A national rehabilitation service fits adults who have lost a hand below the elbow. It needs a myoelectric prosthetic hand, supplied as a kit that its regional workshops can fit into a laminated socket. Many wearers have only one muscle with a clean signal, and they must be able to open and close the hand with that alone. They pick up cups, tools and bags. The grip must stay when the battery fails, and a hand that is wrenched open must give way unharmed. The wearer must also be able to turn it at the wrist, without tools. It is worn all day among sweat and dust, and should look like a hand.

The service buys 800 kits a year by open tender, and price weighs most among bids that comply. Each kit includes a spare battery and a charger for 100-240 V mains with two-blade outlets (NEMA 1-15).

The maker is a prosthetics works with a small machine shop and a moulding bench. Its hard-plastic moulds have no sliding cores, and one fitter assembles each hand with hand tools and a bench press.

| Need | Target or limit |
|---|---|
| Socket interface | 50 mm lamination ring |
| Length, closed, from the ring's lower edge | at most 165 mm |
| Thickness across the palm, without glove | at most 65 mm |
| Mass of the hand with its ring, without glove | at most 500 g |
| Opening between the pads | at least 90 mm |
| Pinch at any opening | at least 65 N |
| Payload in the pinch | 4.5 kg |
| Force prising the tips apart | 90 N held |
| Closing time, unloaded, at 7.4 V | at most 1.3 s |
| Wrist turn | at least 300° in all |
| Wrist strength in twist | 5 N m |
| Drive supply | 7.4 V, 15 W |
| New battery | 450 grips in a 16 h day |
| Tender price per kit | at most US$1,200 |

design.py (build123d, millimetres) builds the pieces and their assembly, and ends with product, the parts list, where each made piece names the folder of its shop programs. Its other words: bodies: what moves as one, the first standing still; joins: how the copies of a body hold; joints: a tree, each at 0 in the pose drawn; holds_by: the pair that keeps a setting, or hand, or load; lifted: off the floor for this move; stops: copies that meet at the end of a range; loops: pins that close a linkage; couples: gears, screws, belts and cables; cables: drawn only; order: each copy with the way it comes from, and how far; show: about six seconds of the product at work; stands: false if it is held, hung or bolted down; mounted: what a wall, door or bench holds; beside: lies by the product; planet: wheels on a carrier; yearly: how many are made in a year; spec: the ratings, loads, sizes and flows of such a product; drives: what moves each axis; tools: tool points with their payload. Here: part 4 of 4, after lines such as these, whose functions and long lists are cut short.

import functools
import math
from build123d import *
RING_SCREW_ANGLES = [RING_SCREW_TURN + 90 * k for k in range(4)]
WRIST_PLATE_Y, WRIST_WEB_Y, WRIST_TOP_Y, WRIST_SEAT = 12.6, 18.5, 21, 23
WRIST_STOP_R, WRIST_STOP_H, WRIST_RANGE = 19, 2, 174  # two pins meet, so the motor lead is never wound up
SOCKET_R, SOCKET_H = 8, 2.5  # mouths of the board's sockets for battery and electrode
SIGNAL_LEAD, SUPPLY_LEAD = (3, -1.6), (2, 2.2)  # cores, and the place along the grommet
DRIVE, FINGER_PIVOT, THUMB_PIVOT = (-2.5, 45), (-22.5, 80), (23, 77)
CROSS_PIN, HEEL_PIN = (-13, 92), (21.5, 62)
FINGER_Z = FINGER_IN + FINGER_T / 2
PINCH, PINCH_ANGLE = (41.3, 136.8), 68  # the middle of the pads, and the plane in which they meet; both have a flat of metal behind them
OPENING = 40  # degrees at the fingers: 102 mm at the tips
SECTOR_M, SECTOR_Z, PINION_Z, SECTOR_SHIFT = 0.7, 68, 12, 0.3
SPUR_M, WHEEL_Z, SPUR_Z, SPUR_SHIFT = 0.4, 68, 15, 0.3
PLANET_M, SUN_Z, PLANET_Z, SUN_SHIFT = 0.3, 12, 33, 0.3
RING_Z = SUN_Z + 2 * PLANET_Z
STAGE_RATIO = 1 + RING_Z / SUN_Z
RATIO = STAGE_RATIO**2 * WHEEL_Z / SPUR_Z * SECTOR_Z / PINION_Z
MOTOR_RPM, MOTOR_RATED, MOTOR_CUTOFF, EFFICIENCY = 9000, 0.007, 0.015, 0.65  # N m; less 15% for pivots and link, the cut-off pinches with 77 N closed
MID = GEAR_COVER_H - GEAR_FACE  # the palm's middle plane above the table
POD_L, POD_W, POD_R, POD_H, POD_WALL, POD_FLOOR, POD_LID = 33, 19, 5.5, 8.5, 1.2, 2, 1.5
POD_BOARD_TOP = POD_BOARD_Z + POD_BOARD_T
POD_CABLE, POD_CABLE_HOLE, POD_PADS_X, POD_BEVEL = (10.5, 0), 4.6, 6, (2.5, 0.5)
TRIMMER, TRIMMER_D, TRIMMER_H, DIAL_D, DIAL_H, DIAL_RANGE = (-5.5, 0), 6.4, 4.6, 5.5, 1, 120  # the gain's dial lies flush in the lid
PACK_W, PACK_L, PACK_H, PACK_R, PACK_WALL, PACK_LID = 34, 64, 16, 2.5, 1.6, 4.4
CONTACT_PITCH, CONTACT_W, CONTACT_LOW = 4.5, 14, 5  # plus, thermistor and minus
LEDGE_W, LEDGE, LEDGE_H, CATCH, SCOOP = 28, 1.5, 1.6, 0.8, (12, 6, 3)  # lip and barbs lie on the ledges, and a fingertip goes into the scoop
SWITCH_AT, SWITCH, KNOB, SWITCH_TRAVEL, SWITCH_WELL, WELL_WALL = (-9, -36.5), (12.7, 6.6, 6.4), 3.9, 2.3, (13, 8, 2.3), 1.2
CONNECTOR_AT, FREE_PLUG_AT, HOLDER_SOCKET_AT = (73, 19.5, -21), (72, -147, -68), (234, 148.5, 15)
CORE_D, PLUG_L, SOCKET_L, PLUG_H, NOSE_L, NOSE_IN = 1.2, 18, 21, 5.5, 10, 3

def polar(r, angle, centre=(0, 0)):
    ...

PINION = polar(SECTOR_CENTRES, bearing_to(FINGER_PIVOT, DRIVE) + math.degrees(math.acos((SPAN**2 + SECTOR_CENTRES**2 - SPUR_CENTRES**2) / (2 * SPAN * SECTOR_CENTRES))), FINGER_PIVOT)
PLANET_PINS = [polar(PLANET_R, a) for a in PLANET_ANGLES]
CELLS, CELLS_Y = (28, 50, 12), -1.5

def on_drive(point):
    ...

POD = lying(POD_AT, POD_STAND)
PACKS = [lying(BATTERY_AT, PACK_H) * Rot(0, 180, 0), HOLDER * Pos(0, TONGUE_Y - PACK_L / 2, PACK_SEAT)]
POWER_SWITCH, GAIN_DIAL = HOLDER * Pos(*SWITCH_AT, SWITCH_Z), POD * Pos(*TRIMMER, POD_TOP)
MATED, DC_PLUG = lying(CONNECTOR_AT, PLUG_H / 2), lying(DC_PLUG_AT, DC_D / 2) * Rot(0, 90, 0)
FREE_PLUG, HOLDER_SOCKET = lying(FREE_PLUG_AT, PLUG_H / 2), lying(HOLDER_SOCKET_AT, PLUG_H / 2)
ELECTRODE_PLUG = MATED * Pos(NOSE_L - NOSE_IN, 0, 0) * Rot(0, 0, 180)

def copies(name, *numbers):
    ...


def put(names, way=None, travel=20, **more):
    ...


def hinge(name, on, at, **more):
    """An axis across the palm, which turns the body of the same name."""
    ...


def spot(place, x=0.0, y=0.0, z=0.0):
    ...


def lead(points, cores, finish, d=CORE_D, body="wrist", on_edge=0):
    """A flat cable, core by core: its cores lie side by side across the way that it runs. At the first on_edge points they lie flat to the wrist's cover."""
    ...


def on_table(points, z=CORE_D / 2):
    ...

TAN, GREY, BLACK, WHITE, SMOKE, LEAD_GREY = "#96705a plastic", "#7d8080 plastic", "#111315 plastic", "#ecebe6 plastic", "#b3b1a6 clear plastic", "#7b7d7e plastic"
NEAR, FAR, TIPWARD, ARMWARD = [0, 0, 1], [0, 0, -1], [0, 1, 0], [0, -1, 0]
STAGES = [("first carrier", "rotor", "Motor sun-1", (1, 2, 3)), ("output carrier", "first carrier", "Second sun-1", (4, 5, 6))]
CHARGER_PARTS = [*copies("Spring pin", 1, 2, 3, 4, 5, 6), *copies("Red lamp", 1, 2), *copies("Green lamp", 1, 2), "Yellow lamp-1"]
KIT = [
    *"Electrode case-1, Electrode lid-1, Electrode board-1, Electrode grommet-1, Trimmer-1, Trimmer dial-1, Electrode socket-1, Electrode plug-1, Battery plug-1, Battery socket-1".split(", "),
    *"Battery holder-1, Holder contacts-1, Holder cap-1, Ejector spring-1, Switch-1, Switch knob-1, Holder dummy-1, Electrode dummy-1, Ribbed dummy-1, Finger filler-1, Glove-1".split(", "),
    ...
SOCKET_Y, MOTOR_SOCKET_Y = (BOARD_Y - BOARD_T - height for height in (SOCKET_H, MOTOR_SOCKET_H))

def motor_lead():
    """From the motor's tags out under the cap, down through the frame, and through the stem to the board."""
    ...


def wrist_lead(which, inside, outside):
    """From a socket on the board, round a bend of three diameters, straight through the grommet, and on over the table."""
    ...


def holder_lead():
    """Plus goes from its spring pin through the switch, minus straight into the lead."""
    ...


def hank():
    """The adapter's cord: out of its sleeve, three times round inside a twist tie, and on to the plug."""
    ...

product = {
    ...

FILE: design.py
    "bodies": {
        "wrist": ["Wrist ring-1"],
        "frame": [
            *"Base-1, Wrist nut-1, Wave spring-1, Friction washer-1, Wrist lining-1, Stop pin-2, Front plate-1, Back plate-1, Finger axle-1, Thumb axle-1, Stop post-1, Stop buffer-1, Near bush-1, Far bush-1, Drive housing-1, Drive cap-1, Lead sleeve-1, Motor-1".split(", "),
            *"Motor plate-1, Ring gear-1, Lock ring-1, Shim-1, Gear plate-1, Gear cover-1, Output bearing outer-1, End bearing outer-1".split(", "),
            *(copy for name in ("Axle screw", "Pivot cap", "Thumb screw", "Cover dowel", "Frame dowel", "Gear cover screw", "Gear plate screw") for copy in copies(name, 1, 2)),
            *copies("Washer", 1, 2, 3, 4), *copies("Frame screw", 1, 2, 3, 4), *copies("Flange screw", 1, 2, 3, 4), *copies("Motor screw", 1, 2, 3),
        ],
        "fingers": ["Finger-1", "Finger-2", "Index sleeve-1", "Middle sleeve-1", "Finger bush-1", "Sector-1", "Cross pin-1", "Washer-5", "Washer-6", "Finger screw-1", "Finger screw-2"],
        "link": ["Link-1", "Link bush-1", "Heel bush-1"],
        "thumb": ["Thumb-1", "Thumb sleeve-1", "Thumb bush-1", "Heel pin-1", "Heel clip-1", "Heel clip-2"],
        # The spur wheel slips on its hub when the hand is forced open
        "pinion shaft": ["Pinion shaft-1", "Clutch hub-1", "Spur wheel-1", "Clutch lining-1", "Clutch lining-2", "Clutch plate-1", "Disc spring-1", "Disc spring-2", "Spring collar-1", "Clutch nut-1"],
        "output carrier": ["Output carrier-1", "Spur pinion-1", "Output bearing inner-1", "End bearing inner-1", *copies("Planet pin", 4, 5, 6)],
        # The spring, and the cam with its sun, lag the carrier by a few degrees until the drive pins take them along
        "first carrier": ["First carrier-1", "Lock spring-1", "Lock cam-1", "Second sun-1", *copies("Planet pin", 1, 2, 3), *copies("Drive pin", 1, 2)],
        "rotor": ["Motor shaft-1", "Motor sun-1"],
        **{f"planet {n}": [f"Planet-{n}"] for n in range(1, 7)},
        "power switch": ["Switch knob-1"],
        "gain": ["Trimmer dial-1"],
    },
    # Every machine screw and both nuts are set with medium threadlocker. Gears, bronze bushes and clutch run in grease; the whole wrist is put together dry.
    "joins": [
        *([a, b, "press"] for a, b in (
            ("Wrist bush-1", "Wrist plate-1"), ("Stop pin-1", "Wrist plate-1"), ("Stop pin-2", "Base-1"),
            ("Index sleeve-1", "Finger-1"), ("Middle sleeve-1", "Finger-2"), ("Thumb sleeve-1", "Thumb-1"),  # stretched on by hand
            ("Pivot cap-1", "Axle screw-1"), ("Pivot cap-2", "Axle screw-2"), ("Drive cap-1", "Drive housing-1"), ("Lead sleeve-1", "Drive housing-1"),
            ("Motor plate-1", "Ring gear-1"), ("Gear plate-1", "Ring gear-1"), ("Second sun-1", "Lock cam-1"),
            ("Output bearing inner-1", "Spur pinion-1"),
            *((pin, "First carrier-1") for pin in copies("Planet pin", 1, 2, 3) + copies("Drive pin", 1, 2)),
            *((pin, "Output carrier-1") for pin in copies("Planet pin", 4, 5, 6)),
            *((pin, "Gear plate-1") for pin in copies("Cover dowel", 1, 2)),
            *((pin, "Back plate-1") for pin in copies("Frame dowel", 1, 2)),
        )),
        # Retaining compound: it leaves the thin bushes' bores as reamed, and puts no stress into the link's eyes or the front plate's bridge.
        *([a, b, "glue"] for a, b in (
            ("Motor sun-1", "Motor shaft-1"), ("Near bush-1", "Front plate-1"), ("Far bush-1", "Gear plate-1"), ("Thumb bush-1", "Thumb-1"), ("Link bush-1", "Link-1"), ("Heel bush-1", "Link-1"),
            ("Output carrier-1", "Spur pinion-1"), ("Output bearing outer-1", "Gear plate-1"),  # the hexagon carries the torque, and the flange the thrust
            ("End bearing inner-1", "Spur pinion-1"),  # it follows the spur wheel, which it overlaps; its outer ring stays free in the cover
            *(("Finger bush-1", copy) for copy in ("Finger-1", "Finger-2", "Sector-1")),
        )),
        ["Wrist lining-1", "Friction washer-1", "glue"],
        # The bars are bedded in epoxy against sweat. The potting that covers the board and grips the lead is not drawn
        *([copy, "Electrode case-1", "glue"] for copy in ("Electrode lid-1", *copies("Electrode peg", 1, 2), *copies("Electrode bar", 1, 2, 3))),
        ["Trimmer-1", "Electrode board-1", "solder"],
        ["Electrode plug-1", "Electrode socket-1", "press"],  # held by its contacts' springs, and pulled apart by hand
        ["Holder cap-1", "Battery holder-1", "glue"],  # the same glue beds the lead in its notch
        ["Holder contacts-1", "Battery holder-1", "glue"], ["Ejector spring-1", "Battery holder-1", "glue"], ["Switch-1", "Holder cap-1", "glue"],
        *([f"Battery {half}-2", "Battery holder-1", "snap"] for half in ("case", "lid")),
        # The lids are welded by ultrasound, and the bead that melts in the seam is not drawn
        *([f"{name}-{n}", f"Battery case-{n}", how] for name, how in (("Battery lid", "weld"), ("Cells", "glue"), ("Battery contacts", "glue")) for n in (1, 2)),
        *([copy, "Holder dummy-1", "rests"] for copy in ("Electrode dummy-1", "Ribbed dummy-1")),
        ["Anchor nut-3", "Anchor nut-2", "rests"],
        *([copy, "Charger board-1", "solder"] for copy in CHARGER_PARTS),
        *([foot, "Charger base-1", "glue"] for foot in copies("Foot", 1, 2, 3, 4)),
    ],
    "joints": [
        # Turned by the other hand: the nut is set for a slip at 3.2 N m; the payload twists it with 1.8.
        {"name": "wrist", "type": "hinge", "on": "wrist", "moves": "frame", "at": [0, WRIST_TOP_Y, MID], "axis": TIPWARD, "range": [-WRIST_RANGE, WRIST_RANGE], "holds_by": ["Wrist lining-1", "Wrist plate-1"], "lifted": True},
        hinge("fingers", "frame", FINGER_PIVOT, range=[0, OPENING]),
        hinge("link", "fingers", CROSS_PIN),
        hinge("thumb", "frame", THUMB_PIVOT),
        hinge("pinion shaft", "frame", PINION),
        *(hinge(name, "frame", DRIVE) for name in ("output carrier", "first carrier", "rotor")),
        *(hinge(f"planet {n}", carrier, on_drive(pin)) for carrier, _, _, numbers in STAGES for n, pin in zip(numbers, PLANET_PINS)),
        {"name": "power switch", "type": "slide", "on": "wrist", "moves": "power switch", "at": spot(POWER_SWITCH), "axis": list(POWER_SWITCH.x_axis.direction), "range": [0, SWITCH_TRAVEL], "holds_by": ["Switch knob-1", "Switch-1"]},
        {"name": "gain", "type": "hinge", "on": "wrist", "moves": "gain", "at": spot(GAIN_DIAL), "axis": NEAR, "range": [-DIAL_RANGE, DIAL_RANGE], "holds_by": ["Trimmer dial-1", "Trimmer-1"]},
    ],
    "loops": [{"between": ["link", "thumb"], "at": [*HEEL_PIN, MID], "axis": NEAR}],
    "stops": [
        {"joint": "fingers", "at": 0, "between": ["Index sleeve-1", "Thumb sleeve-1"]},
        {"joint": "fingers", "at": OPENING, "between": ["Sector-1", "Stop buffer-1"]},
        *({"joint": "wrist", "at": side * WRIST_RANGE, "between": ["Stop pin-1", "Stop pin-2"]} for side in (-1, 1)),
        *({"joint": "power switch", "at": at, "between": ["Switch knob-1", "Switch-1"]} for at in (0, SWITCH_TRAVEL)),
    ],
    "couples": [
        {"follows": "pinion shaft", "drive": "fingers", "ratio": -SECTOR_Z / PINION_Z, "between": ["Pinion shaft-1", "Sector-1"]},
        {"follows": "output carrier", "drive": "pinion shaft", "ratio": -WHEEL_Z / SPUR_Z, "between": ["Spur pinion-1", "Spur wheel-1"]},
        *(couple for carrier, sun, teeth, numbers in STAGES[::-1] for couple in (
            *({"follows": f"planet {n}", "drive": carrier, "ratio": -RING_Z / PLANET_Z, "between": [f"Planet-{n}", "Ring gear-1"], "planet": True} for n in numbers),
            {"follows": sun, "drive": carrier, "ratio": STAGE_RATIO, "between": [teeth, f"Planet-{numbers[0]}"], "planet": True},
        )),
    ],
    # The torque is shared by fingers and thumb, the speed is without load, and the brake is the backlock, which needs no current
    "drives": [{"joint": "fingers", "by": ["Motor-1", "Motor shaft-1"], "rated": round(MOTOR_RATED * RATIO * EFFICIENCY, 1), "peak": round(MOTOR_CUTOFF * RATIO * EFFICIENCY, 1), "speed": round(MOTOR_RPM * 6 / RATIO), "brake": True}],
    "tools": [{"on": "Index sleeve-1", "at": [*PINCH, MID], "payload_kg": 4.5}],
    # Battery rail, 7.4 V and 2.2 A: cells, contacts, the switch in the plus core, holder lead, two-pole plug, J1 and the fuse on the control board.
    # The switch on the holder is the stop: it cuts the drive and the logic, and the backlock keeps the grip.
    # Motor, cut off and braked at 2 A in closing and at 0.6 A in opening: the gate driver U3, the bridge Q1 to Q4, J2 with its flat locking plug, orange lead. The backlock is mechanical and needs no output.
    # Logic rail, 3.3 V and about 1 mA, from the regulator U2: the microcontroller U1, and through J3, the three-pole plug and its lead, the electrode.
    # The electrode's smoothed signal returns on the same lead. There is no encoder: the shunt R1 ends the travel, or else a time-out of 2 s.
    # Charger rail, 12 V and 1 A: adapter, cord, barrel socket; each bay gives 0.42 A up to 8.4 V, reads the battery's thermistor, and stops after 3 h.
    "cables": [
        *motor_lead(),
        *wrist_lead(SIGNAL_LEAD, [(-SOCKET_R, SOCKET_Y, MID), (-1, SOCKET_Y, MID - 0.3)], [(12.5, -9.5, 22), (20, -12.5, 10), (31, -14.5, 3.2), (45, -18), (61, -22.5), (88, -31.5), (99.5, -32), (111, -24), (113, -11.5), (106.5, 3, 1.5), spot(ELECTRODE_PLUG, -PLUG_L - 3), spot(ELECTRODE_PLUG, -PLUG_L)]),
        *lead(on_table([spot(MATED, -SOCKET_L), spot(MATED, -SOCKET_L - 3), (42, 27, 1.2), (32.5, 21), (27.5, 8), (29.5, -12), (36.5, -42), (44, -75), (52, -91), (58, -103), (68.5, -105.5), (79, -97.5), (85, -81), (81.5, -61), (73.5, -50.5), (58.5, -44), (44, -41, 4), spot(POD, 23, 0, 9.6), spot(POD, POD_CABLE[0] + 5, 0, 13.6), spot(POD, POD_CABLE[0] + 1.2, 0, 12.8), spot(POD, *POD_CABLE, POD_H + POD_LID), spot(POD, *POD_CABLE, POD_H - 0.5), spot(POD, POD_CABLE[0] - 1.3, 0, 5.2), spot(POD, POD_PADS_X, 0, POD_BOARD_TOP + CORE_D / 2)]), 3, LEAD_GREY),
        *wrist_lead(SUPPLY_LEAD, [(0, SOCKET_Y, MID + SOCKET_R), (0.1, SOCKET_Y, MID + 7), (1.7, SOCKET_Y + 0.3, MID + 3.8)], [(11.5, -12, 25), (19, -19.5, 10), (33, -23, 2), (46.5, -29), (58, -44.5, 2), (63.5, -66.5), (64, -86.5), (60, -102, 2), (60, -113.5), spot(FREE_PLUG, -PLUG_L - 4), spot(FREE_PLUG, -PLUG_L)]),
        *holder_lead(),
        *(core for place in PACKS for k, colour in ((-1, "red"), (0, "white"), (1, "black")) for core in lead([spot(place, k * CONTACT_PITCH, y, PACK_H / 2) for y in (CELLS_Y - CELLS[1] / 2, PACK_WALL + 1.4 - PACK_L / 2)], 1, f"{colour} plastic")),
        *hank(),
    ],
    "order": [
        {"group": "first stage", "steps": [put("First carrier-1"), put(copies("Planet pin", 1, 2, 3), NEAR, 8), put(copies("Drive pin", 1, 2), FAR, 8)]},
        {"group": "lock cam", "steps": [put("Lock cam-1"), put("Second sun-1", FAR, 10)]},
        {"group": "gear plate", "steps": [put("Gear plate-1"), put("Far bush-1", FAR, 8), put(copies("Cover dowel", 1, 2), FAR, 8)]},
        {"group": "back plate", "steps": [put("Back plate-1"), put(copies("Frame dowel", 1, 2), FAR, 8)]},
        {"group": "lock ring", "steps": [put("Lock ring-1"), put("Lock spring-1", NEAR, 8)]},
        # The flanged bearing is pressed on by its inner ring while the bare shaft stands on the anvil. All else slides on, so no force passes any balls.
        {"group": "spur pinion", "steps": [put("Spur pinion-1"), put("Output bearing outer-1, Output bearing inner-1", NEAR, 10)]},
        {"group": "output carrier", "steps": [put("Output carrier-1"), put(copies("Planet pin", 4, 5, 6), NEAR, 8)]},
        {"group": "second stage", "steps": [put("@spur pinion"), put("@gear plate", NEAR, 12), put("@output carrier", NEAR, 8)]},
        {"group": "drive", "steps": [
            put("Motor-1, Motor shaft-1"), put("Motor plate-1", FAR, 8), put(copies("Motor screw", 1, 2, 3), FAR, 8), put("Motor sun-1", FAR, 6), put("Ring gear-1", FAR, 8),
            put(copies("Planet", 1, 2, 3), FAR), put("@first stage", FAR), put("@lock ring", FAR), put("@lock cam", FAR), put("Shim-1", FAR),
            put(copies("Planet", 4, 5, 6), FAR), put("@second stage", FAR),
        ]},
        {"group": "thumb", "steps": [put("Thumb-1"), put("Thumb bush-1", NEAR), put("Thumb sleeve-1", along="Thumb-1")]},
        {"group": "link", "steps": [put("Link-1"), put("Link bush-1, Heel bush-1", NEAR, 6)]},
        {"group": "digits", "steps": [
            put("Finger-2"), put("Finger bush-1, Cross pin-1", NEAR, 12), put("@link", NEAR), put("Sector-1", NEAR), put("Finger-1", NEAR, 12),
            put("Index sleeve-1", along="Finger-1"), put("Middle sleeve-1", along="Finger-2"), put("Washer-5", NEAR, 5), put("Finger screw-1", NEAR, 10), put("Washer-6", FAR, 5), put("Finger screw-2", FAR, 10),
            put("@thumb", [1, 0, 0], 25), put("Heel pin-1", NEAR), put("Heel clip-1", ARMWARD, 10), put("Heel clip-2", ARMWARD, 10),
        ]},
        {"group": "base", "steps": [put("Base-1"), put("Stop pin-2", ARMWARD, 8)]},
        {"group": "wrist plate", "steps": [put("Wrist plate-1"), put("Wrist bush-1", TIPWARD, 6), put("Stop pin-1", TIPWARD, 8)]},
        {"group": "friction washer", "steps": [put("Friction washer-1"), put("Wrist lining-1", TIPWARD, 4)]},
        {"group": "wrist cover", "steps": [put("Wrist cover-1"), put("Wrist grommet-1", TIPWARD, 6)]},
        put("Front plate-1"), put("Near bush-1", FAR, 6), put("@base", FAR, 60), put(copies("Frame screw", 1, 2), NEAR, 10),
        put("Finger axle-1, Thumb axle-1, Stop post-1", FAR, 12), put("Stop buffer-1", FAR, 32), put(copies("Washer", 1, 3), NEAR, 10), put("Axle screw-1, Thumb screw-1", NEAR, 15),
        put("@digits", FAR, 55), put("Pinion shaft-1", FAR, 45), put("@back plate", FAR, 45), put(copies("Washer", 2, 4), FAR, 10), put([*copies("Frame screw", 3, 4), "Axle screw-2", "Thumb screw-2"], FAR, 20),
        put("Drive housing-1", NEAR, 15), put([*copies("Flange screw", 1, 2, 3, 4), "Lead sleeve-1"], NEAR, 10), put("@drive", FAR, 60), put(copies("Gear plate screw", 1, 2), FAR, 15),
        put("Clutch hub-1", FAR, 12), put("Clutch lining-1", FAR, 12), put("Spur wheel-1", FAR, 12), put("Clutch lining-2", FAR, 12), put("Clutch plate-1", FAR, 10), put("Disc spring-1", FAR, 10), put("Disc spring-2", FAR, 10), put("Spring collar-1", FAR, 8), put("Clutch nut-1", FAR, 8),
        put("End bearing outer-1, End bearing inner-1", FAR, 6), put("Gear cover-1", FAR, 12), put(copies("Gear cover screw", 1, 2), FAR, 18),
        put("@wrist plate", ARMWARD, 15), put("@friction washer", ARMWARD, 12), put("Wave spring-1", ARMWARD, 12), put("Wrist nut-1", ARMWARD, 10),
        put(copies("Board spacer", 1, 2), ARMWARD, 6), put("Control board-1", ARMWARD, 8), put(copies("Standoff", 1, 2), ARMWARD, 12),
        put("@wrist cover", ARMWARD, 8), put(copies("Cover screw", 1, 2), ARMWARD, 8),
        put("Wrist ring-1", ARMWARD, 32), *(put(f"Ring screw-{n}", [polar(1, a)[0], 0, -polar(1, a)[1]], 12) for n, a in enumerate(RING_SCREW_ANGLES, 1)),
        put("Drive cap-1, Pivot cap-1", NEAR, 15), put("Pivot cap-2", FAR, 8),
        {"group": "electrode lid", "steps": [put("Electrode lid-1"), put("Electrode grommet-1", NEAR, 5)]},
        # Trimmer and lead are soldered while the board lies open; the lid waits on the lead, and slides down it last.
        {"group": "electrode board", "steps": [put("Electrode board-1"), put("Trimmer-1, Trimmer dial-1", NEAR, 8)]},
        {"group": "electrode", "steps": [put("Electrode case-1"), put(copies("Electrode bar", 1, 2, 3), FAR, 5), put("@electrode board", NEAR, 10), put(copies("Bar screw", 1, 2, 3), NEAR, 12), put(copies("Electrode peg", 1, 2), NEAR, 8), put("@electrode lid", NEAR, 6)]},
        put("@electrode", NEAR), put("Electrode socket-1", NEAR), put("Electrode plug-1", [*polar(1, CONNECTOR_AT[2]), 0], 6), put("Battery plug-1, Battery socket-1", NEAR),
        *({"group": f"battery {n}", "steps": [put(f"Battery case-{n}"), put(f"Cells-{n}, Battery contacts-{n}", FAR), put(f"Battery lid-{n}", FAR, 6)]} for n in (1, 2)),
        {"group": "holder cap", "steps": [put("Holder cap-1"), put("Switch-1, Switch knob-1", NEAR, 8)]},
        {"group": "holder", "steps": [
            put("Battery holder-1"), put("Holder contacts-1, Ejector spring-1", FAR, 20), put("@holder cap", FAR, 15),
            put("@battery 2", path=[[0, 3, -0.7], [0, 0, -22]], turn={"at": spot(PACKS[1], 0, LEDGE - PACK_L / 2, PACK_H - LEDGE_H), "axis": [-1, 0, 0], "angle": 13}),
        ]},
        put("@battery 1", NEAR), put("@holder", NEAR, 25),
        put("Holder dummy-1", NEAR, 25), put("Ribbed dummy-1", NEAR, 25), put(copies("Anchor nut", 1, 2, 4), NEAR, 25), put("Anchor nut-3", NEAR, 25), put("Finger filler-1", NEAR, 25), put("Electrode dummy-1", NEAR),
        {"group": "charger board", "steps": [put("Charger board-1"), put(CHARGER_PARTS, NEAR, 8)]},
        {"group": "charger", "steps": [put("Charger base-1"), put("@charger board", NEAR, 10), put("Charger shell-1", NEAR, 30), put(copies("Charger screw", 1, 2, 3, 4), FAR, 15), put(copies("Foot", 1, 2, 3, 4), FAR, 5)]},
        put("@charger", NEAR, 40), put("Adapter-1, Adapter blade-1, Adapter blade-2, Adapter plug-1, Adapter barrel-1", NEAR, 35), put("Glove-1", NEAR, 75),
    ],
    "show": [
        {"move": {"fingers": OPENING}, "seconds": 1.2},
        {"move": {"fingers": 0}, "seconds": 1.2},
        {"move": {"wrist": -90}, "seconds": 1.2},
        {"move": {"fingers": OPENING / 2}, "seconds": 0.6},
        {"move": {"fingers": 0}, "seconds": 0.6},
        {"move": {"wrist": 0}, "seconds": 1.2},
    ],
    "stands": False,
    "mounted": ["Wrist ring-1"],
    "beside": KIT,
    "spec": {
        "grams": 385,
        "volts": 7.4,
        "watts": 15,
        "loads": [{"on": "Finger-1", "newtons": 45, "way": [-1, 0, 0], "at": [*PINCH, MID + FINGER_Z]}, {"on": "Finger-2", "newtons": 45, "way": [-1, 0, 0], "at": [*PINCH, MID - FINGER_Z]}, {"on": "Thumb-1", "newtons": 90, "way": [1, 0, 0], "at": [*PINCH, MID]}, {"joint": "wrist", "newton_metres": 5}],
    },
}
